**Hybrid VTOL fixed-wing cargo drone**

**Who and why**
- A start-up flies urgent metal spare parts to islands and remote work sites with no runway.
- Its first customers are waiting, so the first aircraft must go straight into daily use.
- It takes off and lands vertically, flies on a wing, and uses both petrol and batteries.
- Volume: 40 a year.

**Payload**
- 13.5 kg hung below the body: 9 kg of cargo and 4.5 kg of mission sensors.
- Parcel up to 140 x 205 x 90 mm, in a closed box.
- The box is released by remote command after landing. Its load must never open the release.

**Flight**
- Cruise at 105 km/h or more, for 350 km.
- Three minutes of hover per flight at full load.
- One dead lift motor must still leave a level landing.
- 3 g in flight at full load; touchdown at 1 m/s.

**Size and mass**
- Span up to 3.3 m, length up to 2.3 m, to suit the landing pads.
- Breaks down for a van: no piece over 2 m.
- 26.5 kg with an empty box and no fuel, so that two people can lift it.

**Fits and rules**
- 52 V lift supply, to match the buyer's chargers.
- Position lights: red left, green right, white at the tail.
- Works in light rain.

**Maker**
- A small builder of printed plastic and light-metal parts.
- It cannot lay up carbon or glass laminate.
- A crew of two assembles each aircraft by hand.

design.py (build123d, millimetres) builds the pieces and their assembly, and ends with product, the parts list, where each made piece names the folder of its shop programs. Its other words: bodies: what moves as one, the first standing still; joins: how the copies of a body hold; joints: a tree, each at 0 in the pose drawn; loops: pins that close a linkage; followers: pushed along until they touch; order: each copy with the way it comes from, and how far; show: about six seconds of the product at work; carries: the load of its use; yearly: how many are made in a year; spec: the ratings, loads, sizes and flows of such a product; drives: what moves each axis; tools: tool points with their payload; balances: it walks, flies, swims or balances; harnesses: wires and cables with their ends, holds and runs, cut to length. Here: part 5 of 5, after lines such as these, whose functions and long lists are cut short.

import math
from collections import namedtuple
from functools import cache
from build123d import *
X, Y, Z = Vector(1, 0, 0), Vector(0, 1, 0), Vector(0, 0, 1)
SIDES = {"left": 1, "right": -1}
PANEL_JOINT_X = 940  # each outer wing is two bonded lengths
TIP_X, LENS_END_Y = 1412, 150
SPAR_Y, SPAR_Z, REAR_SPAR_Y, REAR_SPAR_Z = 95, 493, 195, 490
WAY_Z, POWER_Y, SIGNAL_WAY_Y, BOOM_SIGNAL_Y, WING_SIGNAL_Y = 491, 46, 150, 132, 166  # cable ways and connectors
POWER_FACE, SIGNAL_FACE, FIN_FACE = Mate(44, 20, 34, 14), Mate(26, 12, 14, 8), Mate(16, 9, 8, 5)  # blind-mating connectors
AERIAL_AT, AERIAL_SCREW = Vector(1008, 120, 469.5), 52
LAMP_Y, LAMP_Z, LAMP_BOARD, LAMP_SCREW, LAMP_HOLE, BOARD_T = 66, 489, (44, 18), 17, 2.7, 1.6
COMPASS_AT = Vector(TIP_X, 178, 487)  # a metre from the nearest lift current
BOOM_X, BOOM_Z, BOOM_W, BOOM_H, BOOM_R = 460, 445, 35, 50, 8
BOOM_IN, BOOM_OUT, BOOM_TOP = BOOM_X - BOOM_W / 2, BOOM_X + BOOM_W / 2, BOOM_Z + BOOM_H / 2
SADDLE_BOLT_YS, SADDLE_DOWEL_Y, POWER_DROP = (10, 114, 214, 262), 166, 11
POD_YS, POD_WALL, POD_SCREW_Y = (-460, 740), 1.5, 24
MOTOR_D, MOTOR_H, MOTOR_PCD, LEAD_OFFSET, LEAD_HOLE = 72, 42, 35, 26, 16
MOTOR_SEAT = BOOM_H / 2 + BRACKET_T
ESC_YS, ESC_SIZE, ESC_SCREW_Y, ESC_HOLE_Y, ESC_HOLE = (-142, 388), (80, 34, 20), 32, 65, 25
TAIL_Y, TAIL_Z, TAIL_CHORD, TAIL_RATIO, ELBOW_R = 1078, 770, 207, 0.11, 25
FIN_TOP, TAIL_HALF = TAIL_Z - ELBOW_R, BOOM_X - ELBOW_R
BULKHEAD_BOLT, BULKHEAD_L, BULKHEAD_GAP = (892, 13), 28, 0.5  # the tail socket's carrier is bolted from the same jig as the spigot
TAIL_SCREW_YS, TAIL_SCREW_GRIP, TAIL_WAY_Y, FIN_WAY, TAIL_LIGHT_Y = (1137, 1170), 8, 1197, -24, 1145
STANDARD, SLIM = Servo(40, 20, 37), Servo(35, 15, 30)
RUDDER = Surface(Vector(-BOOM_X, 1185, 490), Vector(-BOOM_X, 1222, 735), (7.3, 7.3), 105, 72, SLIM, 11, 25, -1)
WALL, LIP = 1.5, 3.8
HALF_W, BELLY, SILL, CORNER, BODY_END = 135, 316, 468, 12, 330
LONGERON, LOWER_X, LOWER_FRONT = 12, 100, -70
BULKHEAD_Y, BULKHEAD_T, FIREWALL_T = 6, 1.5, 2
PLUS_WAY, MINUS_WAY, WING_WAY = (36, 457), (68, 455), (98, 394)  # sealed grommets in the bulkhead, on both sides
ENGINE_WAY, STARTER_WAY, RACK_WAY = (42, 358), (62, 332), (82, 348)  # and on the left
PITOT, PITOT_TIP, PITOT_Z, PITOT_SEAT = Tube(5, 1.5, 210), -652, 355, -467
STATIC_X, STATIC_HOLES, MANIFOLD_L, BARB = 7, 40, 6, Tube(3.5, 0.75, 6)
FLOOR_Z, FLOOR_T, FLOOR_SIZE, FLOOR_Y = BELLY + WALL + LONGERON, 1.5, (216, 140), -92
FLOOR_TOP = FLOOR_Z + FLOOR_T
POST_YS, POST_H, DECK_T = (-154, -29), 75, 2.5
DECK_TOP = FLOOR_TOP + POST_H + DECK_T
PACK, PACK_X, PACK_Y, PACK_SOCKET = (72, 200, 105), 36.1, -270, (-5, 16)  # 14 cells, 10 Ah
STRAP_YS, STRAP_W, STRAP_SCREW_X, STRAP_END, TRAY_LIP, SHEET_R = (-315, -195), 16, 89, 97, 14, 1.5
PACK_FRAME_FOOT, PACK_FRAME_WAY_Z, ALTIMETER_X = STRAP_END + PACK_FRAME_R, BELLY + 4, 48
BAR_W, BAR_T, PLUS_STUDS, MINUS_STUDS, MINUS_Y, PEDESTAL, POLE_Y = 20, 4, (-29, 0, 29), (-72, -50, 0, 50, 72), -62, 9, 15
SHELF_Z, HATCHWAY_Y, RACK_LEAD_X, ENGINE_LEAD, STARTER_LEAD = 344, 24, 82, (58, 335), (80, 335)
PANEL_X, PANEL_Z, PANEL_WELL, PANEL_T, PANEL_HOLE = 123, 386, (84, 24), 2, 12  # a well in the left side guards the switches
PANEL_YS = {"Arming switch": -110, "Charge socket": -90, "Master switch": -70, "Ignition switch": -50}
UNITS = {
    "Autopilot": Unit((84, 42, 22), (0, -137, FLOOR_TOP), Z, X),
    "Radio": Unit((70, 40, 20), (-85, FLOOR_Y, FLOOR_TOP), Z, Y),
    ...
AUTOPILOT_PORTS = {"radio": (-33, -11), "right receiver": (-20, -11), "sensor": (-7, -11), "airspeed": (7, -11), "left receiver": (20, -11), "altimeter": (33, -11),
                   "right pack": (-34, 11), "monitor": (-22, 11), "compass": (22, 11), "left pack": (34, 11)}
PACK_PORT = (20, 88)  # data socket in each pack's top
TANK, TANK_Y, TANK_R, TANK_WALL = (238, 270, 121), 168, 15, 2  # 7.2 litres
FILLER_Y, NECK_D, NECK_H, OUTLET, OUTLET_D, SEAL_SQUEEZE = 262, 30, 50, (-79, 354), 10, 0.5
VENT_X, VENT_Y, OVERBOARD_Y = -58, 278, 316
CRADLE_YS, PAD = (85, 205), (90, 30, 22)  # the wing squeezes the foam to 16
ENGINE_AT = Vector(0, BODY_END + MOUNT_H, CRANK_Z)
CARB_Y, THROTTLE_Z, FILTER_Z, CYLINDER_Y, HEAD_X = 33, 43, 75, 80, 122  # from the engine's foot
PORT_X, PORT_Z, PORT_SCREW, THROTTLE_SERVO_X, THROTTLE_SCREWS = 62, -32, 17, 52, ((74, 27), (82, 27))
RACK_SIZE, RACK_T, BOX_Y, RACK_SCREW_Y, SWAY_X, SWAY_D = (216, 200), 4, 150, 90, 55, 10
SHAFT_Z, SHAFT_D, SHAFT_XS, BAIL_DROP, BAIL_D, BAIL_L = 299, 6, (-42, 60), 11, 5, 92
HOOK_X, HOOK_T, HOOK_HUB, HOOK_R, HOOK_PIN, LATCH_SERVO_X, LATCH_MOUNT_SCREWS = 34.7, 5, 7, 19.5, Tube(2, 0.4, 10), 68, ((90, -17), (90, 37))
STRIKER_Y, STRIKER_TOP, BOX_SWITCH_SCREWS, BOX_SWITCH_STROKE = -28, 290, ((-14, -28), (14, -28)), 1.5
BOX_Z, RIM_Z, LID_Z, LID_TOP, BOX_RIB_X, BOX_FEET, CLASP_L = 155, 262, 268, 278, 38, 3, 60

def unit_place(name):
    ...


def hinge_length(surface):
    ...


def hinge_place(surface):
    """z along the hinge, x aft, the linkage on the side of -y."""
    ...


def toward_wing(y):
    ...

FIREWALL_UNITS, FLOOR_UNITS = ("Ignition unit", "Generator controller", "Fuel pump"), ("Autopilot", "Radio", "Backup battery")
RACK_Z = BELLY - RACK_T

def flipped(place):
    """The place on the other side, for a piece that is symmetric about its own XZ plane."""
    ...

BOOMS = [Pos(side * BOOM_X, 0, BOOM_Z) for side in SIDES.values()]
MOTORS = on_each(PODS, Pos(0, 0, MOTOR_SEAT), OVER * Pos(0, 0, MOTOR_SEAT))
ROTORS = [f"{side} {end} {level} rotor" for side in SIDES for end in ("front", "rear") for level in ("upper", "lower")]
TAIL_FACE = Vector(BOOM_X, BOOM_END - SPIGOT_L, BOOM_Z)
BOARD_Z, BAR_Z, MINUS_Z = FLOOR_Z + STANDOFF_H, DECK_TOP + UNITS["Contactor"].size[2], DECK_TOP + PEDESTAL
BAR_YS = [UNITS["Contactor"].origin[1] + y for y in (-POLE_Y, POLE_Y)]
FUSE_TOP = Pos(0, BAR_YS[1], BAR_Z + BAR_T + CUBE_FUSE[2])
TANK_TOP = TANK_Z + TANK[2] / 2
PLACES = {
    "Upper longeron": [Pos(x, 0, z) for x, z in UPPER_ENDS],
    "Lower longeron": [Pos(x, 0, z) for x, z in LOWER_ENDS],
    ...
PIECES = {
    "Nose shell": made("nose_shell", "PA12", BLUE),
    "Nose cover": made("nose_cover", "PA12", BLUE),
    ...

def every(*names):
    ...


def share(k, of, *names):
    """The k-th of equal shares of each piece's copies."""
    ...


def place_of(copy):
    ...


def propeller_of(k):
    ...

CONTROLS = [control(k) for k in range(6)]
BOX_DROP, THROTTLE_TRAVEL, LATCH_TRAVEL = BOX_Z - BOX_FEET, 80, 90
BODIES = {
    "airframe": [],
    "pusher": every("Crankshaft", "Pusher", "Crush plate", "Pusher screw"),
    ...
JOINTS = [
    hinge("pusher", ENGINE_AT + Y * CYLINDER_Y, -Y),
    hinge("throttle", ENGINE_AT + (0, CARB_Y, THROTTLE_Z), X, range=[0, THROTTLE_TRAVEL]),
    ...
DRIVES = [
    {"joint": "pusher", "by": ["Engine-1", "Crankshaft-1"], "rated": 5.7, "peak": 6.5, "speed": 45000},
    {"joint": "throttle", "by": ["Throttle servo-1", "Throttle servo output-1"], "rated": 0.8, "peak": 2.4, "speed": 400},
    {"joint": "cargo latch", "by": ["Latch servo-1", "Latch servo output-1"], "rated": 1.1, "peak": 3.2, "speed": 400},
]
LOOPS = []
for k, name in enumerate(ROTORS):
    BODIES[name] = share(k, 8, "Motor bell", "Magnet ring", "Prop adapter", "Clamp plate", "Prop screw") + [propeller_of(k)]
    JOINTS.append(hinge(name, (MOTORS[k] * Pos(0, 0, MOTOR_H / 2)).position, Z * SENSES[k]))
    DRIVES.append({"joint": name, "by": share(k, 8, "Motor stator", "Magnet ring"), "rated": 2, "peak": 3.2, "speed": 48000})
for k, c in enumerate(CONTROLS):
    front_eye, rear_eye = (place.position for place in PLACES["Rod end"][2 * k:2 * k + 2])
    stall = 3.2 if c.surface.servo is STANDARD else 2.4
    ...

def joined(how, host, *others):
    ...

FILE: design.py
JOINS = [
    *joined("glue", "Rear shell-1", *every("Nose shell", "Upper longeron", "Lower longeron", "Main bulkhead", "Firewall", "Heat shield")),
    *joined("glue", "Nose shell-1", *every("Lower longeron", "Pitot bush")),
    *joined("glue", "Pitot bush-1", "Pitot tube-1"),
    *joined("press", "Nose shell-1", *every("Nose insert")),
    *joined("press", "Rear shell-1", *every("Silencer insert")),
    *joined("press", "Avionics floor-1", *every("Board standoff", "Floor nut")),
    *joined("press", "Firewall-1", *every("Firewall clinch nut", "Cowl nut")),
    *joined("press", "Minus busbar-1", *every("Minus nut")),
    *joined("glue", "Rear shell-1", *every("Side pad"), *share(2, 3, "Cradle pad")),
    *[[dowel, bracket, "press"] for dowel, bracket in zip(every("Bracket dowel"), every("Motor bracket"))],
    *joined("press", "Fuel tank-1", "Tank outlet-1", "Tank vent-1", "Filler cap-1", "Filler boot-1"),
    *joined("press", "Engine-1", *every("Plug cap", "Air filter")),
    *joined("press", "Throttle servo output-1", "Spline coupler-1"),
    *joined("press", "Latch servo output-1", "Spline coupler-2"),
    *joined("press", "Latch shaft-1", *every("Hook pin")),
    *joined("press", "Box lid-1", *every("Bail bush")),
    *joined("clamp", "Bail pin-1", *every("Bail clip")),
    *joined("snap", "Box lid-1", *every("Box clasp")),
    *joined("glue", "Centre section-1", *every("Centre spar", "Centre rear spar", "Wing sleeve", "Tank pad", "Filler boot")),
    *[[pad, post, "glue"] for pad, post in zip(every("Sway pad"), every("Sway post"))],
]
for k, side in enumerate(name.title() for name in SIDES):
    JOINS += [
        *joined("glue", f"{side} root panel-1", "Centre section-1", "Centre spar-1", "Centre rear spar-1", *share(k, 2, "Power socket", "Signal socket")),
        *joined("glue", f"{side} mid panel-1", *share(k, 2, "Outer spar", "Outer rear spar", "Wing plug")),
        *joined("glue", f"{side} tip panel-1", f"{side} mid panel-1", f"{side} tip fairing-1", ("Red lens-1", "Green lens-1")[k], *share(k, 2, "Outer spar", "Outer rear spar")),
        *joined("glue", f"{side} saddle-1", *share(k, 2, "Power plug", "Boom plug", "Saddle dowel")),
        *joined("press", f"{side} saddle-1", *share(k, 2, "Saddle insert")),
        *joined("glue", f"Boom-{k + 1}", *share(k, 2, "Boom nose", "Boom plate", "Motor bracket", "Gap pad")),
        *joined("press", f"{side} root panel-1", *share(k, 2, "Root insert")),
        *joined("glue", f"Lower longeron-{k + 1}", *share(k, 3, "Cradle pad")),
        *joined("glue", ("Main bulkhead-1", "Firewall-1")[k], *share(k, 2, "Tank buffer")),
        *joined("crimp", f"Boom-{k + 1}", *share(k, 2, "Pod nut", "Controller nut")),
        *joined("press", f"Plus busbar-{k + 1}", *share(k, 2, "Busbar nut")),
        *joined("glue", f"Battery strap-{k + 1}", f"Strap pad-{k + 1}"),
        *joined("glue", f"Boom bulkhead-{k + 1}", f"Tail socket-{k + 1}"),
        *joined("glue", f"{side} fin-1", *share(k, 2, "Fin spar", "Tail spigot", "Fin plug")),
        *joined("press", f"Fin spar-{k + 1}", f"Spar plug-{k + 1}"),
        *joined("glue", f"Tail spigot-{k + 1}", f"Tail plug-{k + 1}"),
        *joined("glue", f"{side} tailplane-1", "Tail spar-1", "Tail light-1", f"Tailplane socket-{k + 1}"),
        *joined("glue", f"Skid-{k + 1}", *share(k, 2, "Skid tee")),
        *joined("press", f"Skid-{k + 1}", *share(k, 2, "Skid cap")),
        *joined("press", f"Bearing block-{k + 1}", f"Latch bush-{k + 1}"),
        *joined("press", f"Cargo hook-{k + 1}", f"Hook pin-{k + 1}"),
    ]
for k, c in enumerate(CONTROLS):
    JOINS += [[f"Control horn-{k + 1}", c.flap, "glue"], *joined("press", c.host, *share(k, 6, "Lug bush")), *joined("press", c.flap, *share(k, 6, "Flap bush"))]


# Order of assembly

def put(what, way=None, travel=60):
    step = {"put": [what] if isinstance(what, str) else list(what)}
    return [step if way is None else {**step, "from": list(way), "travel": travel}]


def led(what, *moves):
    return [{**put(what)[0], "path": [list(move) for move in moves]}]


def driven(what, travel=25):
    """Screws, inserts and the like go in along their own axes."""
    ways = {}
    for copy in what:
        ways.setdefault(tuple(round(v, 5) + 0 for v in Plane(place_of(copy)).z_dir), []).append(copy)
    return [step for way, some in ways.items() for step in put(some, way, travel)]


def group(name, *steps):
    return [{"group": name, "steps": [step for some in steps for step in some]}]


def hinge_steps(k):
    c = CONTROLS[k]
    return [
        *led(share(k, 6, "Lug bush"), c.axis * 6, c.aft * 90),
        *group(c.name, put(c.flap), led(share(k, 6, "Flap bush"), c.axis * 4, c.aft * -30), put(f"Control horn-{k + 1}", c.out, 30)),
        *put(f"@{c.name}", c.aft, 110),
        *put(c.wire, c.axis * c.surface.entry, hinge_length(c.surface) + 90),
        *driven([f"Keeper screw-{k + 1}"], 70),
    ]


def servo_steps(k):
    c = CONTROLS[k]
    return [
        *put([c.servo, c.arm], c.out, 40),
        *put(c.cover, c.out, 40),
        *driven(share(k, 6, "Cover screw")),
        *group(f"{c.name} link", put(c.rod),
               *[put(share(2 * k + end, 12, *names), c.aft * (2 * end - 1), 15) for end in (0, 1) for names in (["Pushrod nut"], ["Rod end", "Rod end ball"])]),
        *led(f"@{c.name} link", Plane(PLACES["Link screw"][2 * k]).z_dir * 0.7, c.aft * 20, c.out * 40),
        *driven(share(k, 6, "Link screw"), 16),
    ]


def boom_steps(k, side):
    steps = [
        *put(f"Boom-{k + 1}"),
        *driven(share(k, 2, "Pod nut", "Controller nut", "Boom grommet", "Pod grommet")),
        *group(f"{side} saddle", put(f"{side.title()} saddle-1"), driven(share(k, 2, "Saddle insert", "Saddle dowel"), 40)),
        *put(f"@{side} saddle", Z),
        *driven(share(k, 2, "Saddle screw"), 70),
        *group(f"{side} boom bulkhead", put(f"Boom bulkhead-{k + 1}"), driven([f"Tail socket-{k + 1}"])),
        *put(f"@{side} boom bulkhead", Y, 120),
        *driven([f"Bulkhead screw-{k + 1}"], 50), *driven(share(k, 2, "Bulkhead nut", "Boom plate", "Gap pad")),
    ]
    for m in range(4 * k, 4 * k + 4):
        up = Plane(MOTORS[m]).z_dir
        steps += group(f"{ROTORS[m]} motor", put(f"Motor bracket-{m + 1}"), driven([f"Bracket dowel-{m + 1}"]),
                       put(share(m, 8, "Motor base", "Motor stator", "Motor bearing", "Motor bell", "Magnet ring"), up),
                       driven(share(m, 8, "Motor screw"))) + put(f"@{ROTORS[m]} motor", up)
    halves = share(k, 2, "Pod half")
    return steps + [
        *[step for way in (1, -1) for step in put([copy for copy in share(k, 2, "Bracket spacer") if way * (place_of(copy).position - BOOMS[k].position).X > 0], X * way)],
        *driven(share(k, 2, "Bracket screw"), 110),
        *driven(share(k, 2, "Motor controller")),
        *driven(share(k, 2, "Controller cover"), 40),
        *driven(share(k, 2, "Controller screw", "Boom nose", "Power plug", "Boom plug"), 40),
        *put(halves[::2], X), *put(halves[1::2], -X),
        *driven(share(k, 2, "Pod screw"), 40),
    ]


def outer_wing_steps(k, side):
    out, colour = X * SIDES[side], ("Red", "Green")[k]
    return [
        *put(f"{side.title()} tip panel-1"),
        *hinge_steps(k),
        *put(f"Outer spar-{k + 1}", -out, 160), *put(f"Outer rear spar-{k + 1}", -out, 400),
        *put(f"{side.title()} mid panel-1", -out, 560),
        *put(f"Blade aerial-{k + 1}", -Z),
        *driven([f"Wing plug-{k + 1}", f"{colour} lamp board-1"]),
        *driven(share(k, 2, "Lamp screw", "Aerial screw")),
        *(driven(["Compass-1"]) + driven(every("Compass screw")) if side == "left" else []),
        *servo_steps(k),
        *put(f"{side.title()} tip fairing-1", out), *put(f"{colour} lens-1", out),
    ]


def servo_drive(k, mount, servo, screws):
    return [*put(mount), *put([f"{servo}-1", f"{servo} output-1"], -X), *driven(screws), *put(f"Spline coupler-{k + 1}", -X)]


ORDER = [
    *put("Rear shell-1"),
    *driven(every("Silencer insert", "Belly grommet")),
    *put(every("Lower longeron", "Upper longeron"), Z, 170),
    *put("Main bulkhead-1", Z, 170), *driven(every("Bulkhead grommet")),
    *group("firewall", put("Firewall-1"), driven(every("Firewall clinch nut", "Cowl nut", "Engine mount", "Firewall grommet")),
           driven(every("Firewall nut", *FIREWALL_UNITS)), driven(every("Firewall screw"))),
    *put("@firewall", Y),
    *driven(every("Frame screw")),
    *group("nose", put("Nose shell-1"), driven(every("Nose insert")), put("Pitot bush-1", -Y), put("Pitot tube-1", Y, 680),
           led(every("Airspeed sensor", "Sensor unit"), Z * 30, Y * 80, Z * 150), put("Radar altimeter-1", -Z), driven(every("Sensor screw"))),
    *put("@nose", -Y, 90),

    *put(every("Leg bow"), -Z), *put(every("Leg clamp"), -Z), *driven(every("Leg bolt"), 35),
    *[step for k, side in enumerate(SIDES) for step in group(
        f"{side} skid", put(f"Skid-{k + 1}"), put(f"Skid tee-{2 * k + 1}", -Y, 190), put(f"Skid tee-{2 * k + 2}", Y, 190), driven(share(k, 2, "Skid cap"), 40)) + put(f"@{side} skid", -Z)],
    *driven(every("Tee screw")), *driven(every("Tee nut")),
    *group("rack",
           put("Rack plate-1"),
           group("hook shaft", put("Latch shaft-1"), driven(every("Bearing block"), 50), driven(every("Latch bush"), 50),
                 put("Cargo hook-1", X), put("Cargo hook-2", -X), driven(every("Hook pin"))),
           put("@hook shaft", -Z), put(every("Sway post"), -Z), driven(every("Plate screw")), put(every("Sway pad"), -Z),
           group("latch drive", servo_drive(1, "Latch servo mount-1", "Latch servo", every("Ear screw"))), put("@latch drive", X, 70),
           put(every("Lock switch", "Lock plunger"), -Y, 25), put(every("Box switch", "Box plunger"), -Z), driven(every("Mount screw") + ["Set screw-2"])),
    *put("@rack", -Z), *driven(every("Rack screw")),

    *group("engine", put(every("Engine", "Crankshaft", "Throttle spindle")), driven(every("Plug cap"))),
    *put("@engine", Y), *driven(every("Engine nut"), 16),
    *group("throttle drive", servo_drive(0, "Throttle bracket-1", "Throttle servo", share(1, 2, "Throttle screw"))), *put("@throttle drive", X, 120),
    *driven(share(0, 2, "Throttle screw") + ["Set screw-1"], 12),
    *put("Heat shield-1", X, 20), *put("Heat shield-2", -X, 20),
    *led("Left silencer-1", -Z * 3, X * 140), *led("Right silencer-1", -Z * 3, -X * 140),
    *put(every("Ceramic spacer"), Z), *driven(every("Header screw", "Silencer screw")),

    *group("avionics", put("Avionics floor-1"), put(every("Board standoff", "Floor nut"), -Z),
           driven(every("Distribution board", *FLOOR_UNITS)), driven(every("Board screw", "Floor screw"))),
    *led("@avionics", Z * 10, -Y * 10, Z * 200), *driven(every("Deck post")),
    *driven(every(*PANEL_YS), 40), *led(every("Panel nut"), -X * 18, Z * 150),
    *put(every("Cradle pad", "Tank buffer"), Z, 170), *led("Side pad-1", -X * 30, Z * 120), *led("Side pad-2", X * 30, Z * 120),
    *group("tank", put("Fuel tank-1"), driven(["Tank outlet-1", "Tank vent-1"])), *put("@tank", Z, 170),
    *group("centre wing",
           put("Centre section-1"), put(every("Wing sleeve"), -Z), driven(["Filler boot-1"]), put(["Centre spar-1", "Centre rear spar-1"], X, 640),
           put("Left root panel-1", X, 360), put("Right root panel-1", -X, 360), driven(every("Power socket", "Signal socket", "Root insert"), 45), put(every("Tank pad"), -Z)),
    *put("@centre wing", Z), *driven(every("Wing washer"), 40), *driven(every("Wing bolt", "Filler cap"), 70),
    *group("power deck", put("Power deck-1"), driven(every("Contactor", "Satellite receiver")), driven(every("Deck unit screw")),
           *[group(bar, put(bar), driven(share(k, 2, "Busbar nut"))) + put(f"@{bar}", Z) for k, bar in enumerate(every("Plus busbar"))],
           group("minus bar", put("Minus busbar-1"), driven(every("Minus nut"))), put("@minus bar", Z), driven(every("Busbar screw", "Starter fuse")),
           driven(every("Terminal washer")), driven(every("Terminal screw", "Fuse screw"), 30)),
    *led("@power deck", Z * 12, -Y * 10, Z * 120), *driven(every("Deck screw")),
    *put("Battery tray-1", Z, 200), *put("Lift battery-1", Z, 200), *put("Lift battery-2", Z, 200),
    *put(every("Strap pad"), Z), *put(every("Battery strap"), Z, 200), *driven(every("Strap screw")),
    *put("Terminal cover-1", Z, 120), *driven(every("Hood screw")),

    *[step for k, side in enumerate(SIDES) for step in group(f"{side} boom", boom_steps(k, side)) + put(f"@{side} boom", X * SIDES[side], 90)],
    *driven(every("Root washer")), *driven(every("Root screw"), 50),
    *driven(every("Wing joiner"), 270), *driven(every("Joiner screw")),
    *group("tail",
           group("left tailplane", put("Left tailplane-1"), driven(share(0, 2, "Tail insert")), hinge_steps(2), servo_steps(2)), put("@left tailplane"),
           put("Tail spar-1", -X, 460), put("Tail light-1", -X, 20),
           group("right tailplane", put("Right tailplane-1"), driven(share(1, 2, "Tail insert")), hinge_steps(3), servo_steps(3)), put("@right tailplane", -X, 460),
           driven(every("Tailplane socket")),
           *[group(f"{side} fin", put(f"{side.title()} fin-1"), put(f"Fin spar-{k + 1}", -CONTROLS[4 + k].axis, 340), driven([f"Spar plug-{k + 1}"]),
                   put(f"Tail spigot-{k + 1}", -Y, 70), driven(share(k, 2, "Fin plug", "Tail plug")), hinge_steps(4 + k), servo_steps(4 + k))
             + put(f"@{side} fin", X * SIDES[side]) for k, side in enumerate(SIDES)],
           driven(every("Tail screw"), 45)),
    *put("@tail", Y, 100), *driven(every("Spigot screw"), 50), *driven(every("Spigot nut")),
    *[step for k, side in enumerate(SIDES) for step in group(f"{side} wing", outer_wing_steps(k, side)) + put(f"@{side} wing", X * SIDES[side], 340)],
    *driven(every("Wing lock screw")),

    *led("Lower cowl-1", -Z * 130), *led("Upper cowl-1", Y * 5, Z * 100), *driven(["Air filter-1"]),
    *driven(every("Cowl screw"), 170),
    *put("Pusher-1", Y), *driven(["Crush plate-1"]), *driven(every("Pusher screw"), 50),
    *driven(every("Prop adapter")),
    *put([propeller_of(k) for k in range(0, 8, 2)], Z), *put([propeller_of(k) for k in range(1, 8, 2)], -Z),
    *driven(every("Clamp plate")), *driven(every("Prop screw"), 50),
    *put("Nose cover-1", Z, 110),
    *[step for k in range(4) for step in driven(share(k, 4, "Draw latch", "Latch keeper"))], *driven(every("Latch screw")),
    *group("cargo box", put("Box lid-1"), driven(every("Bail bush")), put("Cargo box-1", -Z), put("Box clasp-1", X, 50), put("Box clasp-2", -X, 50)),
    *put("@cargo box", -Z), *put("Bail pin-1", -X, 140), *driven(every("Bail clip"), 8),
]

SHOW = [
    {"move": {name: 1080 for name in ROTORS}, "seconds": 1.5, "steady": True},
    {"move": {"cargo latch": LATCH_TRAVEL}, "seconds": 0.5},
    {"move": {"cargo": BOX_DROP}, "seconds": 0.7},
    {"move": {c.name: c.surface.travel for c in CONTROLS}, "seconds": 0.5},
    {"move": {c.name: -c.surface.travel for c in CONTROLS}, "seconds": 0.7},
    {"move": {**{c.name: 0 for c in CONTROLS}, "throttle": THROTTLE_TRAVEL}, "seconds": 0.5},
    {"move": {**{name: 2520 for name in ROTORS}, "pusher": 1440}, "seconds": 2, "steady": True},
]


# 52 V, 232 A in the hover and 430 A for seconds: two lift batteries, contactor, covered busbars, a feeder to each boom, a pair to each of the eight fused
#   motor controllers, three phases from each controller to its motor. The arming key lies in the contactor's coil and cuts lift motors and starter.
#   A 35 A fuse on the switched bar feeds the generator controller: it cranks with 120 A in the phases (7 N m, 25 A from the bar), then recharges the packs at 8 A.
# 24 V, 2.5 A and 8 A for seconds: generator controller, or backup battery behind the master switch, each by its own 10 A fuse and diodes.
#   No fuse is common to both. Each of the eight servos (2 A), the three converters (2 A), the contactor's coil and the fuel pump (1 A) has its own.
# 7.4 V, 1.1 A: ignition behind its switch (2 A fuse), and the three lights (1 A fuse).
# 5 V, 2.5 A, twice: the autopilot's two supplies, and from its ports radio, satellite receivers, camera, airspeed sensor, altimeter, wing-tip compass,
#   the contactor's current and voltage monitor, and both packs' cell voltages and temperatures.
# The backup battery is charged through a 3 A fuse, by the generator controller or from the socket beside the switches.
# The autopilot's loom carries the pulses of all controllers and servos, the lock and box switches, the engine's speed, the backup's voltage, and the arm and run outputs.

def wing_nets(k):
    hand = "LR"[k]
    return [f"ELE_{hand}P", f"AIL_{hand}P", *[f"M{4 * k + m}" for m in (1, 2, 3, 4)], *["GND"] * 3, f"AIL_{hand}", f"ELE_{hand}", f"RUD_{hand}", f"RUD_{hand}P", "LAMP"]


SOCKETS = {
    "J1": ["GND", "CELL"],
    "J2": ["CHARGE", "PUMP_N", "IGN_N", "GND", "THR", "TACH", "PUMP_P", "IGN_P", "THR_P", "RUN"],
    "J3": "+5VA +5VA GND GND M5 M6 M7 M8 AIL_R ELE_R RUD_R ARM M1 M2 M3 M4 AIL_L ELE_L RUD_L THR LATCH LOCK TACH RUN BOX SENSE +5VB +5VB".split(),
    "J4": wing_nets(0),
    "J5": wing_nets(1),
    "J6": ["LATCH_P", "GND", "LATCH", "LOCK", "GND", "BOX", "GND"],
    "J7": ["COIL_F", "COIL_P", "IGN_F", "IGN_P", "CHARGE", "OFF", "CHARGE", "GND"],
    "J8": ["COIL_P", "COIL_N"],
    "J9": ["GND", "GEN"],
}
CORE_D = {0.14: 0.85, 0.22: 1, 0.34: 1.15, 0.5: 1.35}
COAX, HOSE, PLUG_LEAD = {"kind": "RG178 coax", "d": 1.8}, {"kind": "PU hose 5x3", "d": 5}, {"kind": "ignition cable", "d": 5, "amps": 0.1}
PULSE, CONTROLLER_AMPS, PHASE_AMPS, SERVO_AMPS, LAMP_AMPS, BUS_AMPS, STARTER_AMPS = 0.01, 29, 32, 0.5, 0.14, 5, 25
BULLET = {"by": "bullet", "amps": 70, "mm2": 4}
COMPASS_NETS, COMPASS_LOADS = ["+5V", "compass TX", "compass RX", "GND"], {1: 0.02, 2: PULSE, 3: PULSE, 4: 0.02}
COMPASS_POLES = (3, 4, 5, 6)  # of the left wing's plug, where aileron and lamp take 2, 8, 10 and 14
PACK_AMPS = 4 * CONTROLLER_AMPS
TO_TAIL = {1: SERVO_AMPS, 13: SERVO_AMPS, 14: LAMP_AMPS, 7: 2 * SERVO_AMPS + LAMP_AMPS, 11: PULSE, 12: PULSE}

# Free lengths of each loom, in the order of its runs
CUT_LIST = {
    "left front upper rotor phases": [280],
    "left front lower rotor phases": [280],
    "left front power": [90, 75, 75],
    "left rear upper rotor phases": [315],
    "left rear lower rotor phases": [315],
    "left rear power": [250, 75, 75],
    "left boom signal": [32, 165, 95, 95, 145, 95, 95, 660],
    "left battery": [85, 160],
    "left plus feeder": [530],
    "left minus feeder": [460],
    "left wing": [85, 180, 350, 55, 52],
    "left inner coax": [780],
    "left tip": [605, 65, 430],
    "left outer coax": [585],
    "left rudder lead": [295],
    "left fin lead": [570],
    "left elevator lead": [205],
    "left light lead": [450],
    "right front upper rotor phases": [295],
    "right front lower rotor phases": [280],
    "right front power": [90, 75, 75],
    "right rear upper rotor phases": [315],
    "right rear lower rotor phases": [315],
    "right rear power": [250, 75, 75],
    "right boom signal": [32, 165, 95, 95, 145, 95, 95, 660],
    "right battery": [85, 160],
    "right plus feeder": [530],
    "right minus feeder": [460],
    "right wing": [80, 180, 350, 55, 52],
    "right inner coax": [660],
    "right tip": [605, 65, 430],
    "right outer coax": [585],
    "right rudder lead": [295],
    "right fin lead": [570],
    "right elevator lead": [205],
    "autopilot": [85],
    "backup": [165],
    "radio": [85],
    "sensor": [375],
    "airspeed": [420],
    "altimeter": [225],
    "left receiver": [110, 65],
    "right receiver": [110, 65],
    "contactor": [145],
    "monitor": [215],
    "left pack": [185],
    "right pack": [185],
    "compass": [740],
    "tip compass": [990],
    "switches": [95, 70, 65, 65, 75],
    "rack": [170, 120, 165, 115],
    "engine": [165, 210, 47, 60, 70, 65, 240, 210],
    "starter": [235, 230, 125, 65],
    "generator": [175],
    "crank sensor": [90],
    "left plug lead": [180],
    "right plug lead": [180],
    "suction hose": [53],
    "pressure hose": [83],
    "vent hose": [150],
    "pitot hose": [28],
    "static hose": [28],
}


def lead(copy, point, out, row=Z, by="lead", **more):
    return {"on": copy, "by": by, "at": list(point), "out": list(out), "row": list(row), **more}


def cups(copy, point, out, row=Z):
    """The wires are drawn out through the plug's seat and soldered before it is bonded in."""
    return lead(copy, point, out, row, "solder")


def on_top(name, x, y, by="lead"):
    top = Plane(unit_place(name) * Pos(x, y, UNITS[name].size[2]))
    return lead(f"{name}-1", top.origin, top.z_dir, top.x_dir, by)


def servo_lead(k):
    """The servo's socket, as on the left side."""
    case = Plane(place_of(CONTROLS[k - k % 2].servo))
    return lead(CONTROLS[k].servo, case.origin - case.z_dir * CONTROLS[k].surface.servo.height, -case.z_dir, case.x_dir, "JST PH 3")


def socket(reference, **more):
    return {"board": "Distribution board-1", "ref": reference, **more}


def hold(point, along, **more):
    return {"at": list(point), "along": list(along), **more}


def passing(way):
    """Straight through a grommet of the main bulkhead."""
    return [(way[0], BULKHEAD_Y + aft, way[1]) for aft in (-5, 6)]


def colour_of(net, amps):
    return "black" if net == "GND" or net.endswith("_N") else "white" if amps == PULSE else "red"


def poles(plug, loads):
    """Where these nets lie in a plug whose poles are numbered in the order of its cores."""
    return [list(plug).index(net) + 1 for net in loads]


def cable(start, end, mm2, nets, loads, far_pins=None, make="twisted", near_pins=None):
    """Thin-walled aircraft cable; loads gives the amps on each net by its number, which is the first end's pin unless near_pins names another."""
    cores = [[nets[net - 1], str(near), str(far), colour_of(nets[net - 1], amps), amps]
             for (net, amps), near, far in zip(loads.items(), near_pins or loads, far_pins or range(1, len(loads) + 1))]
    d = round(1.15 * CORE_D[mm2] * math.sqrt(max(len(cores), 3)) + 0.4, 1)
    return {"kind": f"{len(cores)}x{mm2} {make} PTFE cable", "d": d, "from": start, "to": end, "cores": cores}


def whole(kind, start, end):
    return [{**kind, "from": start, "to": end}]


def loom(name, after, ends, runs, cables=(), holds=None, wires=(), side=1, cover=None):
    """The cover goes on the first run. With side -1 the ends, holds and points are mirrored to the right."""
    def placed(point):
        x, y, z = point
        return [round(side * x, 3), round(y, 3), round(z, 3)]

    def all_placed(things):
        return {key: {word: placed(value) if word in ("at", "out", "row", "along") else value for word, value in thing.items()} for key, thing in things.items()}
    lengths = iter(CUT_LIST.get(name, ()))
    laid = [[item for stop in run[:-1] for item in ([stop, next(lengths, 0)] if isinstance(stop, str) else [placed(stop)])] + run[-1:] for run in runs]
    if cover:
        laid[0] = {"via": laid[0], "cover": cover}
    return {"name": name, "after": after, "ends": all_placed(ends), "holds": all_placed(holds or {}), "runs": laid, "wires": list(wires), "cables": list(cables)}


def boom_looms(k, hand):
    """Power and pulses enter each controller on the wing's side; the phases leave toward the pod. The power plug's cup 3 is bussed to pole 1, and 4 to 2."""
    side, looms, nets, last = SIDES[hand], [], wing_nets(k), f"Motor controller-{4 * k + 4}"
    face, reach = BOOM_W / 2 + 12, ESC_SIZE[0] / 2
    signal_ends = {"plug": cups(f"Boom plug-{k + 1}", (BOOM_X, BOOM_SIGNAL_Y, WAY_Z - SIGNAL_FACE.height / 2), -Z, Y),
                   "tail": lead(f"Tail socket-{k + 1}", TAIL_FACE - Y * (SIGNAL_FACE.depth + BULKHEAD_GAP), -Y)}
    signal_holds = {"root": hold((BOOM_X, BOOM_SIGNAL_Y, BOOM_Z + 8), -Z)}
    signal_runs = [["plug", "root"]]
    signal_cables = [cable("plug", "tail", 0.22, nets, TO_TAIL)]
    for n, (station, esc_y, pod_y) in enumerate(zip(("front", "rear"), ESC_YS, POD_YS)):
        way = toward_wing(esc_y)

        def spot(out, along, up=0):
            return Vector(BOOM_X + out, esc_y + way * along, BOOM_Z + up)
        ends = {"plug": cups(f"Power plug-{k + 1}", (BOOM_X, POWER_Y - way * POWER_DROP, WAY_Z - POWER_FACE.height / 2), -Z, X)}
        runs, wires = [["plug", (BOOM_X, POWER_Y - way * 20, BOOM_Z + 8), "fork"]], []
        signal_holds[station] = hold(spot(0, 125, -14), Y * -way)
        signal_runs.append(["root", (BOOM_X, BOOM_SIGNAL_Y - way * 30, BOOM_Z - 14), station])
        for level, out in enumerate((1, -1)):
            m = 4 * k + 2 * n + level
            controller, key = f"Motor controller-{m + 1}", f"esc{m + 1}"
            ends[key] = lead(controller, spot(out * face, reach, 3), Y * way, **BULLET)
            runs.append(["fork", spot(out * BOOM_W / 2, ESC_HOLE_Y, 2), key])
            wires += [["+52V", f"plug.{2 * level + 1}", f"{key}.1", "AWG12 silicone red", CONTROLLER_AMPS],
                      ["0V", f"plug.{2 * level + 2}", f"{key}.2", "AWG12 silicone black", CONTROLLER_AMPS]]
            signal_ends[key] = lead(controller, spot(out * face, reach, -9), Y * way, by="JST GH 2")
            signal_runs.append([station, spot(out * 9, ESC_HOLE_Y + 14, -9), spot(out * BOOM_W / 2, ESC_HOLE_Y, -7), key])
            signal_cables.append(cable("plug", key, 0.14, nets, {3 + m % 4: PULSE, 9: PULSE}, make="screened"))
            foot = Vector(BOOM_X, pod_y + way * LEAD_OFFSET, BOOM_Z + out * MOTOR_SEAT)
            looms.append(loom(f"{ROTORS[m]} phases", controller,
                              {"esc": lead(controller, spot(out * face, -reach), Y * -way, **BULLET),
                               "motor": lead(f"Motor stator-{m + 1}", foot + Z * out * 11, Z * -out, X)},
                              [["esc", spot(out * BOOM_W / 2, -ESC_HOLE_Y), spot(out * 7, -100, out * 3), (BOOM_X, foot.Y + way * 35, BOOM_Z + out * 5),
                                foot + (0, way * 4, -out * 15), foot, "motor"]],
                              wires=[[f"{phase}{m + 1}", f"esc.{pin}", f"motor.{pin}", "AWG12 silicone black", PHASE_AMPS] for pin, phase in enumerate("UVW", 1)], side=side))
        looms.append(loom(f"{hand} {station} power", last, ends, runs, holds={"fork": hold(spot(0, 115), Y * -way)}, wires=wires, side=side, cover="ties"))
    signal_runs.append(["rear", (BOOM_X, ESC_YS[1], BOOM_Z - 18), (BOOM_X + 11, POD_YS[1] - LEAD_OFFSET, BOOM_Z - 16), "tail"])
    return looms + [loom(f"{hand} boom signal", last, signal_ends, signal_runs, signal_cables, signal_holds, side=side)]


def centre_looms(k, hand):
    """From one battery to the busbars, and from the fuselage to the sockets at the wing's joint."""
    side, nets, back = SIDES[hand], wing_nets(k), BOOM_IN - SIGNAL_FACE.depth
    plus_z, minus_z, red, black = BAR_Z + BAR_T, MINUS_Z + BAR_T, "AWG4 silicone red", "AWG4 silicone black"
    to_boom, to_tip = TO_TAIL | dict.fromkeys((3, 4, 5, 6, 9), PULSE), {2: SERVO_AMPS, 14: 0.05, 8: SERVO_AMPS + 0.05, 10: PULSE}
    cable_end = BOOM_IN - POWER_FACE.depth
    return [
        loom(f"{hand} battery", "Strap screw-1",
             {"pack": lead(f"Lift battery-{k + 1}", (PACK_X, PACK_Y + PACK_SOCKET[0], FLOOR_TOP + PACK[2] + PACK_SOCKET[1]), Y, X, "SB175"),
              "plus": lead(f"Terminal screw-{2 - k}", (PLUS_STUDS[-1], BAR_YS[0], plus_z), -Y, by="ring M6"),
              "minus": lead(f"Terminal screw-{9 - 2 * k}", (MINUS_STUDS[-2], MINUS_Y, minus_z), -Y, by="ring M6")},
             [["pack", "plus"], ["pack", (51, -140, 436), "minus"]], wires=[["PACK", "pack.1", "plus.1", red, PACK_AMPS], ["0V", "pack.2", "minus.1", black, PACK_AMPS]], side=side),
        loom(f"{hand} plus feeder", "Deck screw-1",
             {"bar": lead(f"Terminal screw-{4 - k}", (PLUS_STUDS[-1], BAR_YS[1], plus_z), Y, by="ring M6", fitted_in_place=True),
              "socket": lead(f"Power socket-{k + 1}", (cable_end, POWER_Y + 9, WAY_Z), -X)},
             [["bar", (30, -47, 447), *passing(PLUS_WAY), (52, 42, 472), (85, 55, 488), (HALF_W, POWER_Y + 9, WAY_Z), "socket"]],
             wires=[["+52V", "bar.1", "socket.1", red, PACK_AMPS]], side=side),
        loom(f"{hand} minus feeder", "Deck screw-1",
             {"bar": lead(f"Terminal screw-{10 - 4 * k}", (MINUS_STUDS[-1], MINUS_Y, minus_z), Y, by="ring M6", fitted_in_place=True),
              "socket": lead(f"Power socket-{k + 1}", (cable_end, POWER_Y - 9, WAY_Z), -X)},
             [["bar", (71, -32, 432), *passing(MINUS_WAY), (88, 35, 474), (112, 37, 488), (HALF_W, POWER_Y - 9, WAY_Z), "socket"]],
             wires=[["0V", "bar.1", "socket.2", black, PACK_AMPS]], side=side),
        loom(f"{hand} wing", "@tank",
             {"board": socket(f"J{4 + k}", keyed="it reaches only the socket on its own side", fitted_in_place=True),
              "boom": lead(f"Signal socket-{2 * k + 1}", (back, BOOM_SIGNAL_Y, WAY_Z), -X, Y), "wing": lead(f"Signal socket-{2 * k + 2}", (back, WING_SIGNAL_Y - 5, WAY_Z), -X, Y)},
             [["board", (62, -62, 380), "post", *passing(WING_WAY), (99, 27, 420), (100, 32, 448), (100, 52, 459), "tank", (98, 142, 468), (120, 148, 488), "fork"], ["fork", "boom"], ["fork", "wing"]],
             [cable("board", "boom", 0.34, nets, to_boom, to_boom), cable("board", "wing", 0.34, nets, to_tip, to_tip)],
             {"post": hold((LOWER_X - 8, POST_YS[1], 392), Y, by="tape", on=f"Deck post-{k + 3}"), "tank": hold((96, 100, TANK_TOP + 4), Y, by="tape", on="Fuel tank-1"),
              "fork": hold((380, SIGNAL_WAY_Y, WAY_Z), X)}, side=side),
        loom(f"{hand} inner coax", "Wing bolt-1",
             {"radio": lead("Radio-1", (side * UNITS["Radio"].origin[0] + 10, FLOOR_Y + 25, FLOOR_TOP + 24), Z, X, "SMA"),
              "socket": lead(f"Signal socket-{2 * k + 2}", (back, WING_SIGNAL_Y + 7, WAY_Z), -X, Y)},
             [["radio", (10 - side * 75, -48, 390), (78, -18, 392), *passing(WING_WAY), (106, 24, 420), (106, 32, 450), (106, 52, 458), (104, 150, 460), (112, 170, 484), (200, 172, WAY_Z), "socket"]],
             whole(COAX, "radio", "socket"), side=side),
    ]


def outer_wing_looms(k, hand):
    side, nets, back, aerial = SIDES[hand], wing_nets(k), BOOM_OUT + SIGNAL_FACE.depth, f"Blade aerial-{k + 1}"
    return [
        loom(f"{hand} tip", aerial,
             {"plug": cups(f"Wing plug-{k + 1}", (back, WING_SIGNAL_Y - 5, WAY_Z - 2), X, Y), "servo": servo_lead(k),
              "lamp": {"board": f"{('Red', 'Green')[k]} lamp board-1", "ref": "J1", "out": -X}},
             [["plug", (700, 158, LAMP_Z), "fork"], ["fork", "servo"],
              ["fork", (1105, 120, LAMP_Z), (1150, 115, LAMP_Z), (1176, 128, LAMP_Z), (1355, 130, LAMP_Z), (TIP_X - 30, SPAR_Y, LAMP_Z), (TIP_X - 20, LAMP_Y + 4, LAMP_Z), "lamp"]],
             [cable("plug", "servo", 0.22, nets, {2: SERVO_AMPS, 8: SERVO_AMPS, 10: PULSE}), cable("plug", "lamp", 0.14, nets, {14: 0.05, 8: 0.05})],
             {"fork": hold((1065, 148, LAMP_Z), X)}, side=side),
        loom(f"{hand} outer coax", aerial, {"plug": cups(f"Wing plug-{k + 1}", (back, WING_SIGNAL_Y + 7, WAY_Z), X, Y), "aerial": lead(aerial, AERIAL_AT + Y * 12, Z, Y)},
             [["plug", (700, 170, LAMP_Z), (PANEL_JOINT_X, 165, LAMP_Z + 4), (995, 138, LAMP_Z + 3), "aerial"]], whole(COAX, "plug", "aerial"), side=side),
    ]


def tail_looms(k, hand):
    """Fin and tailplane are wired apart, through their open servo pockets, and meet at a plug."""
    nets, fin, side = wing_nets(k), Plane(flipped(hinge_place(RUDDER))).from_local_coords, SIDES[hand]
    elevator, rudder, light = {1: SERVO_AMPS, 7: SERVO_AMPS, 11: PULSE}, {13: SERVO_AMPS, 7: SERVO_AMPS, 12: PULSE}, {14: LAMP_AMPS, 7: LAMP_AMPS}
    top = cups(f"Fin plug-{k + 1}", (TAIL_HALF + FIN_FACE.depth, TAIL_WAY_Y, TAIL_Z - 2), X, Y)
    in_fin = [("rudder", 7, servo_lead(4 + k), rudder, [fin((-RUDDER.reach, 0, -36))]),
              ("fin", -4, top, light | elevator, [(BOOM_X, 1135, BOOM_Z), fin((FIN_WAY, 0, -28)), fin((FIN_WAY, 0, 255)), (BOOM_X - 5, 1199, TAIL_Z - 9)])]
    in_tailplane = [("elevator", f"Keeper screw-{3 + k}", -3, servo_lead(2 + k), elevator, [(345, 1154, TAIL_Z)]),
                    ("light", "Tail light-1", 3, lead("Tail light-1", (7, TAIL_LIGHT_Y, TAIL_Z), X, Y), light, [*[(x, TAIL_WAY_Y, TAIL_Z) for x in (325, 215, 100)], (40, 1152, TAIL_Z)])]
    return [loom(f"{hand} {name} lead", f"Tail spigot-{k + 1}", {"plug": cups(f"Tail plug-{k + 1}", TAIL_FACE + (0, SIGNAL_FACE.depth, up), Y, X), "unit": unit},
                 [["plug", (BOOM_X + 11, 1070, BOOM_Z + up), *points, "unit"]], [cable("plug", "unit", 0.22, nets, loads, near_pins=poles(TO_TAIL, loads))], side=side)
            for name, up, unit, loads, points in in_fin] + [
        loom(f"{hand} {name} lead", after, {"plug": cups(f"Tailplane socket-{k + 1}", (TAIL_HALF - FIN_FACE.depth, TAIL_WAY_Y + aft, TAIL_Z), -X, Y), "unit": unit},
             [["plug", *points, "unit"]], [cable("plug", "unit", 0.22, nets, loads, near_pins=poles(light | elevator, loads))], side=side)
        for name, after, aft, unit, loads, points in in_tailplane[:2 - k]]


def port_loom(name, after, unit, amps, *points, far_pins=None, **holds):
    """Supply and a serial pair from one of the autopilot's ports."""
    ends = {"port": on_top("Autopilot", *AUTOPILOT_PORTS[name], "JST GH 4"), "unit": unit}
    return loom(name, after, {key: {**end, "keyed": "labelled"} for key, end in ends.items()}, [["port", *points, "unit"]],
                [cable("port", "unit", 0.14, ["+5V", f"{name} TX", f"{name} RX", "GND"], {1: amps, 2: PULSE, 3: PULSE, 4: amps}, far_pins)], holds)


PANEL_WIRES = {"arming": ("Arming switch", {1: 0.13, 2: 0.13}), "charge": ("Charge socket", {7: 1, 8: 1}),
               "master": ("Master switch", {5: PULSE, 6: PULSE}), "ignition": ("Ignition switch", {3: 0.8, 4: 0.8})}
BAY_LOOMS = [
    loom("autopilot", "Floor screw-1", {"board": socket("J3"), "unit": on_top("Autopilot", 0, 11, "JST PHD 2x14")}, [["board", (0, -112, 385), "unit"]],
         wires=[[net, f"board.{pin}", f"unit.{pin}", f"AWG26 PTFE {colour_of(net, amps)}", amps] for pin, (net, amps) in enumerate(zip(SOCKETS["J3"], [1.25] * 4 + [PULSE] * 22 + [1.25] * 2), 1)]),
    loom("backup", "Floor screw-1", {"board": socket("J1", keyed="labelled"), "unit": on_top("Backup battery", -20, 0, "XT30")}, [["board", (-14, -46, 378), (66, -104, 394), "unit"]],
         wires=[["CELL", "board.2", "unit.2", "AWG16 PTFE red", BUS_AMPS], ["GND", "board.1", "unit.1", "AWG16 PTFE black", BUS_AMPS]]),
    port_loom("radio", "Floor screw-1", on_top("Radio", -26, 0, "JST GH 4"), 0.8, (-58, -134, 374)),
    port_loom("sensor", "Deck post-1", on_top("Sensor unit", 0, 2, "JST GH 4"), 0.4, (-22, -157, 378), (-72, -158, 372), (-84, -190, 362), (-83, -360, 366), (-66, -386, 388)),
    port_loom("airspeed", "Deck post-1", on_top("Airspeed sensor", 0, 2, "JST GH 4"), 0.02,
              (22, -157, 384), (72, -158, 376), (84, -190, 362), (83, -360, 366), (66, -386, 378), (20, -386, 380)),
    port_loom("altimeter", "Deck post-1", lead("Radar altimeter-1", UNITS["Radar altimeter"].origin, Z, X), 0.4, (40, -156, 370), (46, -164.5, 345), (47, -172, 324),
              (ALTIMETER_X, STRAP_YS[1], PACK_FRAME_WAY_Z), (ALTIMETER_X, -295, 324)),
    *[port_loom(f"{hand} receiver", "Deck screw-1", lead(f"Satellite receiver-{k + 1}", (side * 105, -112, DECK_TOP + 7), X * side, Y), 0.12,
                (side * 40, -145, 392), "post", (side * 120, -125, 403), post=hold((side * LOWER_X, POST_YS[0] + 5.5, 392), X * side, by="tape", on=f"Deck post-{k + 1}"))
      for k, (hand, side) in enumerate(SIDES.items())],
    loom("contactor", "Deck screw-1", {"board": socket("J8"), "coil": lead("Contactor-1", (-14, -88, DECK_TOP + 4.5), Y, X)},
         [["board", (-28, -30, 398), (-14, -50, DECK_TOP + 4.5), "coil"]], [cable("board", "coil", 0.34, SOCKETS["J8"], {1: 0.13, 2: 0.13})]),
    port_loom("monitor", "Deck screw-1", lead("Contactor-1", (14, -88, DECK_TOP + 4.5), Y, X), 0.05, (-20, -112, 390), (8, -55, 393), (14, -35, 402), (14, -50, DECK_TOP + 4.5)),
    *[port_loom(f"{hand} pack", "Strap screw-1", lead(f"Lift battery-{k + 1}", (side * (PACK_X + PACK_PORT[0]), PACK_Y + PACK_PORT[1], FLOOR_TOP + PACK[2]), Z, X, "JST GH 4"), 0.02,
                (side * 45, -135, 385), (side * 78, -167, 398), (side * 85, -172, 438), (side * 75, -178, 456)) for k, (hand, side) in enumerate(SIDES.items())],
    port_loom("compass", "Wing bolt-1", lead("Signal socket-2", (BOOM_IN - SIGNAL_FACE.depth, WING_SIGNAL_Y + 1, WAY_Z), -X, Y), 0.02,
              (32, -105, 392), (72, -24, 396), *passing(WING_WAY), (90, 24, 420), (88, 32, 450), (88, 52, 458), (88, 135, 460), (110, 162, 486), (200, 164, WAY_Z), far_pins=COMPASS_POLES),
    loom("tip compass", "Blade aerial-1",
         {"plug": cups("Wing plug-1", (BOOM_OUT + SIGNAL_FACE.depth, WING_SIGNAL_Y - 3, WAY_Z + 3), X, Y), "unit": lead("Compass-1", COMPASS_AT, -X, Y)},
         [["plug", (700, 164, LAMP_Z), (1060, 135, LAMP_Z + 4), (1105, 113, LAMP_Z + 4), (1150, 112, LAMP_Z + 4), (1176, 128, LAMP_Z + 4), (1294, 150, LAMP_Z), (1380, 178, LAMP_Z), "unit"]],
         [cable("plug", "unit", 0.14, COMPASS_NETS, COMPASS_LOADS, near_pins=COMPASS_POLES)]),
    loom("switches", "Panel nut-1",
         {"board": socket("J7"), **{key: lead(f"{name}-1", (PANEL_X - 16, PANEL_YS[name], PANEL_Z), -X, Z, "solder", pitch=5) for key, (name, _) in PANEL_WIRES.items()}},
         [["board", (8, -52, 378), "fork"], *[["fork", key] for key in PANEL_WIRES]],
         [cable("board", key, 0.34, SOCKETS["J7"], loads) for key, (_, loads) in PANEL_WIRES.items()], {"fork": hold((45, -84, PANEL_Z), X)}),
    loom("rack", "Deck post-1",
         {"board": socket("J6", fitted_in_place=True), "servo": lead("Latch servo-1", (LATCH_SERVO_X + STANDARD.height, BOX_Y, SHAFT_Z), X, Y, "JST PH 3"),
          "lock": lead("Lock switch-1", (-HOOK_X, BOX_Y - 19.5, SHAFT_Z), -Y), "box": lead("Box switch-1", (10, BOX_Y + STRIKER_Y, SHAFT_Z), X)},
         [["board", (68, -34, 368), *passing(RACK_WAY), (RACK_LEAD_X, HATCHWAY_Y, 330), (RACK_LEAD_X, 34, 306), "plate"], ["plate", (112, 112, 302), (124, 138, SHAFT_Z), "servo"],
          ["plate", (60, 90, 304), (-20, 102, 302), "lock"], ["plate", (70, 100, 302), (40, 120, SHAFT_Z), "box"]],
         [cable("board", "servo", 0.22, SOCKETS["J6"], {1: SERVO_AMPS, 2: SERVO_AMPS, 3: PULSE}), cable("board", "lock", 0.14, SOCKETS["J6"], {4: PULSE, 5: PULSE}),
          cable("board", "box", 0.14, SOCKETS["J6"], {6: PULSE, 7: PULSE})],
         {"plate": hold((RACK_LEAD_X, BOX_Y - RACK_SCREW_Y, RACK_Z - 3), Y, by="glue", on="Rack plate-1")}),
]
PROBE_END = PITOT_TIP + PITOT.length + MANIFOLD_L + BARB.length

ENGINE_LOOMS = [
    loom("engine", "Deck post-1",
         {"board": socket("J2", fitted_in_place=True), "feed": socket("J9", keyed="labelled", fitted_in_place=True),
          "generator": on_top("Generator controller", -32, -10), "ignition": on_top("Ignition unit", 24, 9), "pump": on_top("Fuel pump", -14, -6),
          "servo": lead("Throttle servo-1", ENGINE_AT + (THROTTLE_SERVO_X + SLIM.height, CARB_Y, THROTTLE_Z), X, Y, "JST PH 3")},
         [["wall", (46, 24, 342), (50, 42, 324), "belly", (54, CRADLE_YS[1], 324), (ENGINE_LEAD[0], 295, 323), (ENGINE_LEAD[0], BODY_END, ENGINE_LEAD[1]), "fork"],
          ["board", (38, -22, 372), "wall"], ["feed", (24, -22, 374), "wall"],
          ["fork", (70, 374, 346), "generator"], ["fork", (42, 371, 334), "ignition"], ["fork", (40, 384, 330), (-50, 386, 332), (-92, 374, 372), "pump"],
          ["fork", (85, 366, 332), (119, 362, 375), (114, 362, 435), (104, 375, 459), "servo"]],
         [cable("board", end, mm2, SOCKETS["J2"], loads) for end, mm2, loads in (
             ("generator", 0.34, {1: 1, 10: PULSE}), ("ignition", 0.34, {8: 0.8, 3: 0.8, 6: PULSE}),
             ("pump", 0.22, {7: 0.2, 2: 0.2}), ("servo", 0.22, {9: SERVO_AMPS, 4: SERVO_AMPS, 5: PULSE}))],
         {"wall": hold((ENGINE_WAY[0], BULKHEAD_Y - 3, ENGINE_WAY[1]), Y), "belly": hold((52, 145, BELLY + WALL + 4), Y, by="tape", on="Rear shell-1"),
          "fork": hold((ENGINE_LEAD[0], BODY_END + 16, ENGINE_LEAD[1]), Y)},
         [["GEN", "feed.2", "generator.3", "AWG16 PTFE red", BUS_AMPS], ["GND", "feed.1", "generator.4", "AWG16 PTFE black", BUS_AMPS]], cover="ties"),
    loom("starter", "Deck post-1",
         {"plus": lead("Starter fuse-1", FUSE_TOP.position, Y, by="ring M6", fitted_in_place=True, after="Deck screw-1"),
          "minus": lead("Terminal screw-8", (0, MINUS_Y, MINUS_Z + BAR_T), Y, by="ring M6", fitted_in_place=True, after="Deck screw-1"),
          "unit": lead("Generator controller-1", (STARTER_LEAD[0], BODY_END + 19, 360), -Z, X)},
         [["fork", (56, -14, 356), *passing(STARTER_WAY), (65, 40, 323), "belly", (76, 295, 324), (STARTER_LEAD[0], BODY_END, STARTER_LEAD[1]), "unit"],
          ["plus", (0, -47, 450), (18, -16, 430), "fork"], ["minus", (14, -22, 418), "fork"]],
         holds={"fork": hold((30, -12, 398), Vector(1, 0, -1)), "belly": hold((69, 145, BELLY + WALL + 4.5), Y, by="tape", on="Rear shell-1")},
         wires=[["START", "plus.1", "unit.1", "AWG12 silicone red", STARTER_AMPS], ["0V", "minus.1", "unit.2", "AWG12 silicone black", STARTER_AMPS]], cover="ties"),
    loom("generator", "Engine nut-1", {"stator": lead("Engine-1", ENGINE_AT + (0, 100, -33), -Z, X), "unit": on_top("Generator controller", -32, 10)},
         [["stator", (10, 426, 358), (42, 400, 348), (88, 390, 352), "unit"]],
         wires=[[f"G{phase}", f"stator.{pin}", f"unit.{pin}", "AWG12 silicone black", STARTER_AMPS] for pin, phase in enumerate("UVW", 1)]),
    loom("crank sensor", "Engine nut-1", {"sensor": lead("Engine-1", ENGINE_AT + (0, 62, -33), -Z, X), "unit": on_top("Ignition unit", 0, 9)},
         [["sensor", (0, 392, 346), "unit"]], [cable("sensor", "unit", 0.14, ["HALL_P", "HALL", "HALL_N"], {1: 0.02, 2: PULSE, 3: 0.02}, make="screened")]),
    *[loom(f"{hand} plug lead", "Engine nut-1", {"coil": on_top("Ignition unit", 14, -10), "cap": lead(f"Plug cap-{k + 1}", ENGINE_AT + (HEAD_X + 17, CYLINDER_Y - 18, 0), -Y)},
           [["coil", (32, 380, 358), (85, 381, 386), (124, 382, 412), "cap"]], whole(PLUG_LEAD, "coil", "cap"), side=side) for k, (hand, side) in enumerate(SIDES.items())],
    loom("suction hose", "@tank", {"tank": lead("Tank outlet-1", (OUTLET[0], TANK_Y + TANK[1] / 2 + 10, OUTLET[1]), Y, by="fitting"),
                                   "pump": lead("Fuel pump-1", (OUTLET[0], 351, 380), -Z, X, "fitting")}, [["tank", "pump"]], whole(HOSE, "tank", "pump")),
    loom("pressure hose", "Engine nut-1", {"pump": lead("Fuel pump-1", (OUTLET[0], 351, 440), Z, X, "fitting"),
                                           "inlet": lead("Engine-1", ENGINE_AT + (-23, CARB_Y, THROTTLE_Z - 4), -X, by="fitting")},
         [["pump", (-66, 366, 464), "inlet"]], whole(HOSE, "pump", "inlet")),
    loom("vent hose", "@tank", {"tank": lead("Tank vent-1", (VENT_X, VENT_Y + 12, TANK_TOP + 6), Y, by="fitting"),
                                "belly": lead("Rear shell-1", (VENT_X, OVERBOARD_Y, BELLY + 12), Z, X, "fitting")},
         [["tank", (VENT_X, OVERBOARD_Y, 430), "belly"]], whole(HOSE, "tank", "belly")),
    *[loom(f"{name} hose", "Sensor screw-1", {"probe": lead("Pitot tube-1", (x, PROBE_END, PITOT_Z), Y, by="fitting"),
                                              "sensor": lead("Airspeed sensor-1", (x, -402, PITOT_Z), -Y, by="fitting")}, [["probe", "sensor"]], whole(HOSE, "probe", "sensor"))
      for name, x in (("pitot", 0), ("static", STATIC_X))],
]
HARNESSES = [one for k, hand in enumerate(SIDES) for looms in (boom_looms, centre_looms, outer_wing_looms, tail_looms) for one in looms(k, hand)] + BAY_LOOMS + ENGINE_LOOMS

product = {
    "name": "Volansi VOLY M20 hybrid VTOL cargo drone",
    "yearly": 40,
    "pieces": PIECES,
    "bodies": BODIES,
    "joins": JOINS,
    "joints": JOINTS,
    "loops": LOOPS,
    "followers": [{"joint": "lock switch", "between": ["Lock plunger-1", "Cargo hook-2"], "toward": 1},
                  {"joint": "box switch", "between": ["Box plunger-1", "Box lid-1"], "toward": 1}],
    "drives": DRIVES,
    "tools": [{"on": "Cargo box-1", "at": [0, BOX_Y, (BOX_Z + LID_Z) / 2], "payload_kg": 13.5}],
    "balances": True,
    "harnesses": HARNESSES,
    "order": ORDER,
    "show": SHOW,
    "carries": [{"on": ["Cargo box-1"], "newtons": 132}],
    # In nylon and aluminium it takes off at 50 kg
    "spec": {"grams": 26500, "volts": 52,
             "flows": [{"of": "petrol", "bar": 0, "in": [0, FILLER_Y, TANK_TOP], "out": [OUTLET[0], TANK_Y + TANK[1] / 2 + 8, OUTLET[1]], "bore": 1.5}]},
}
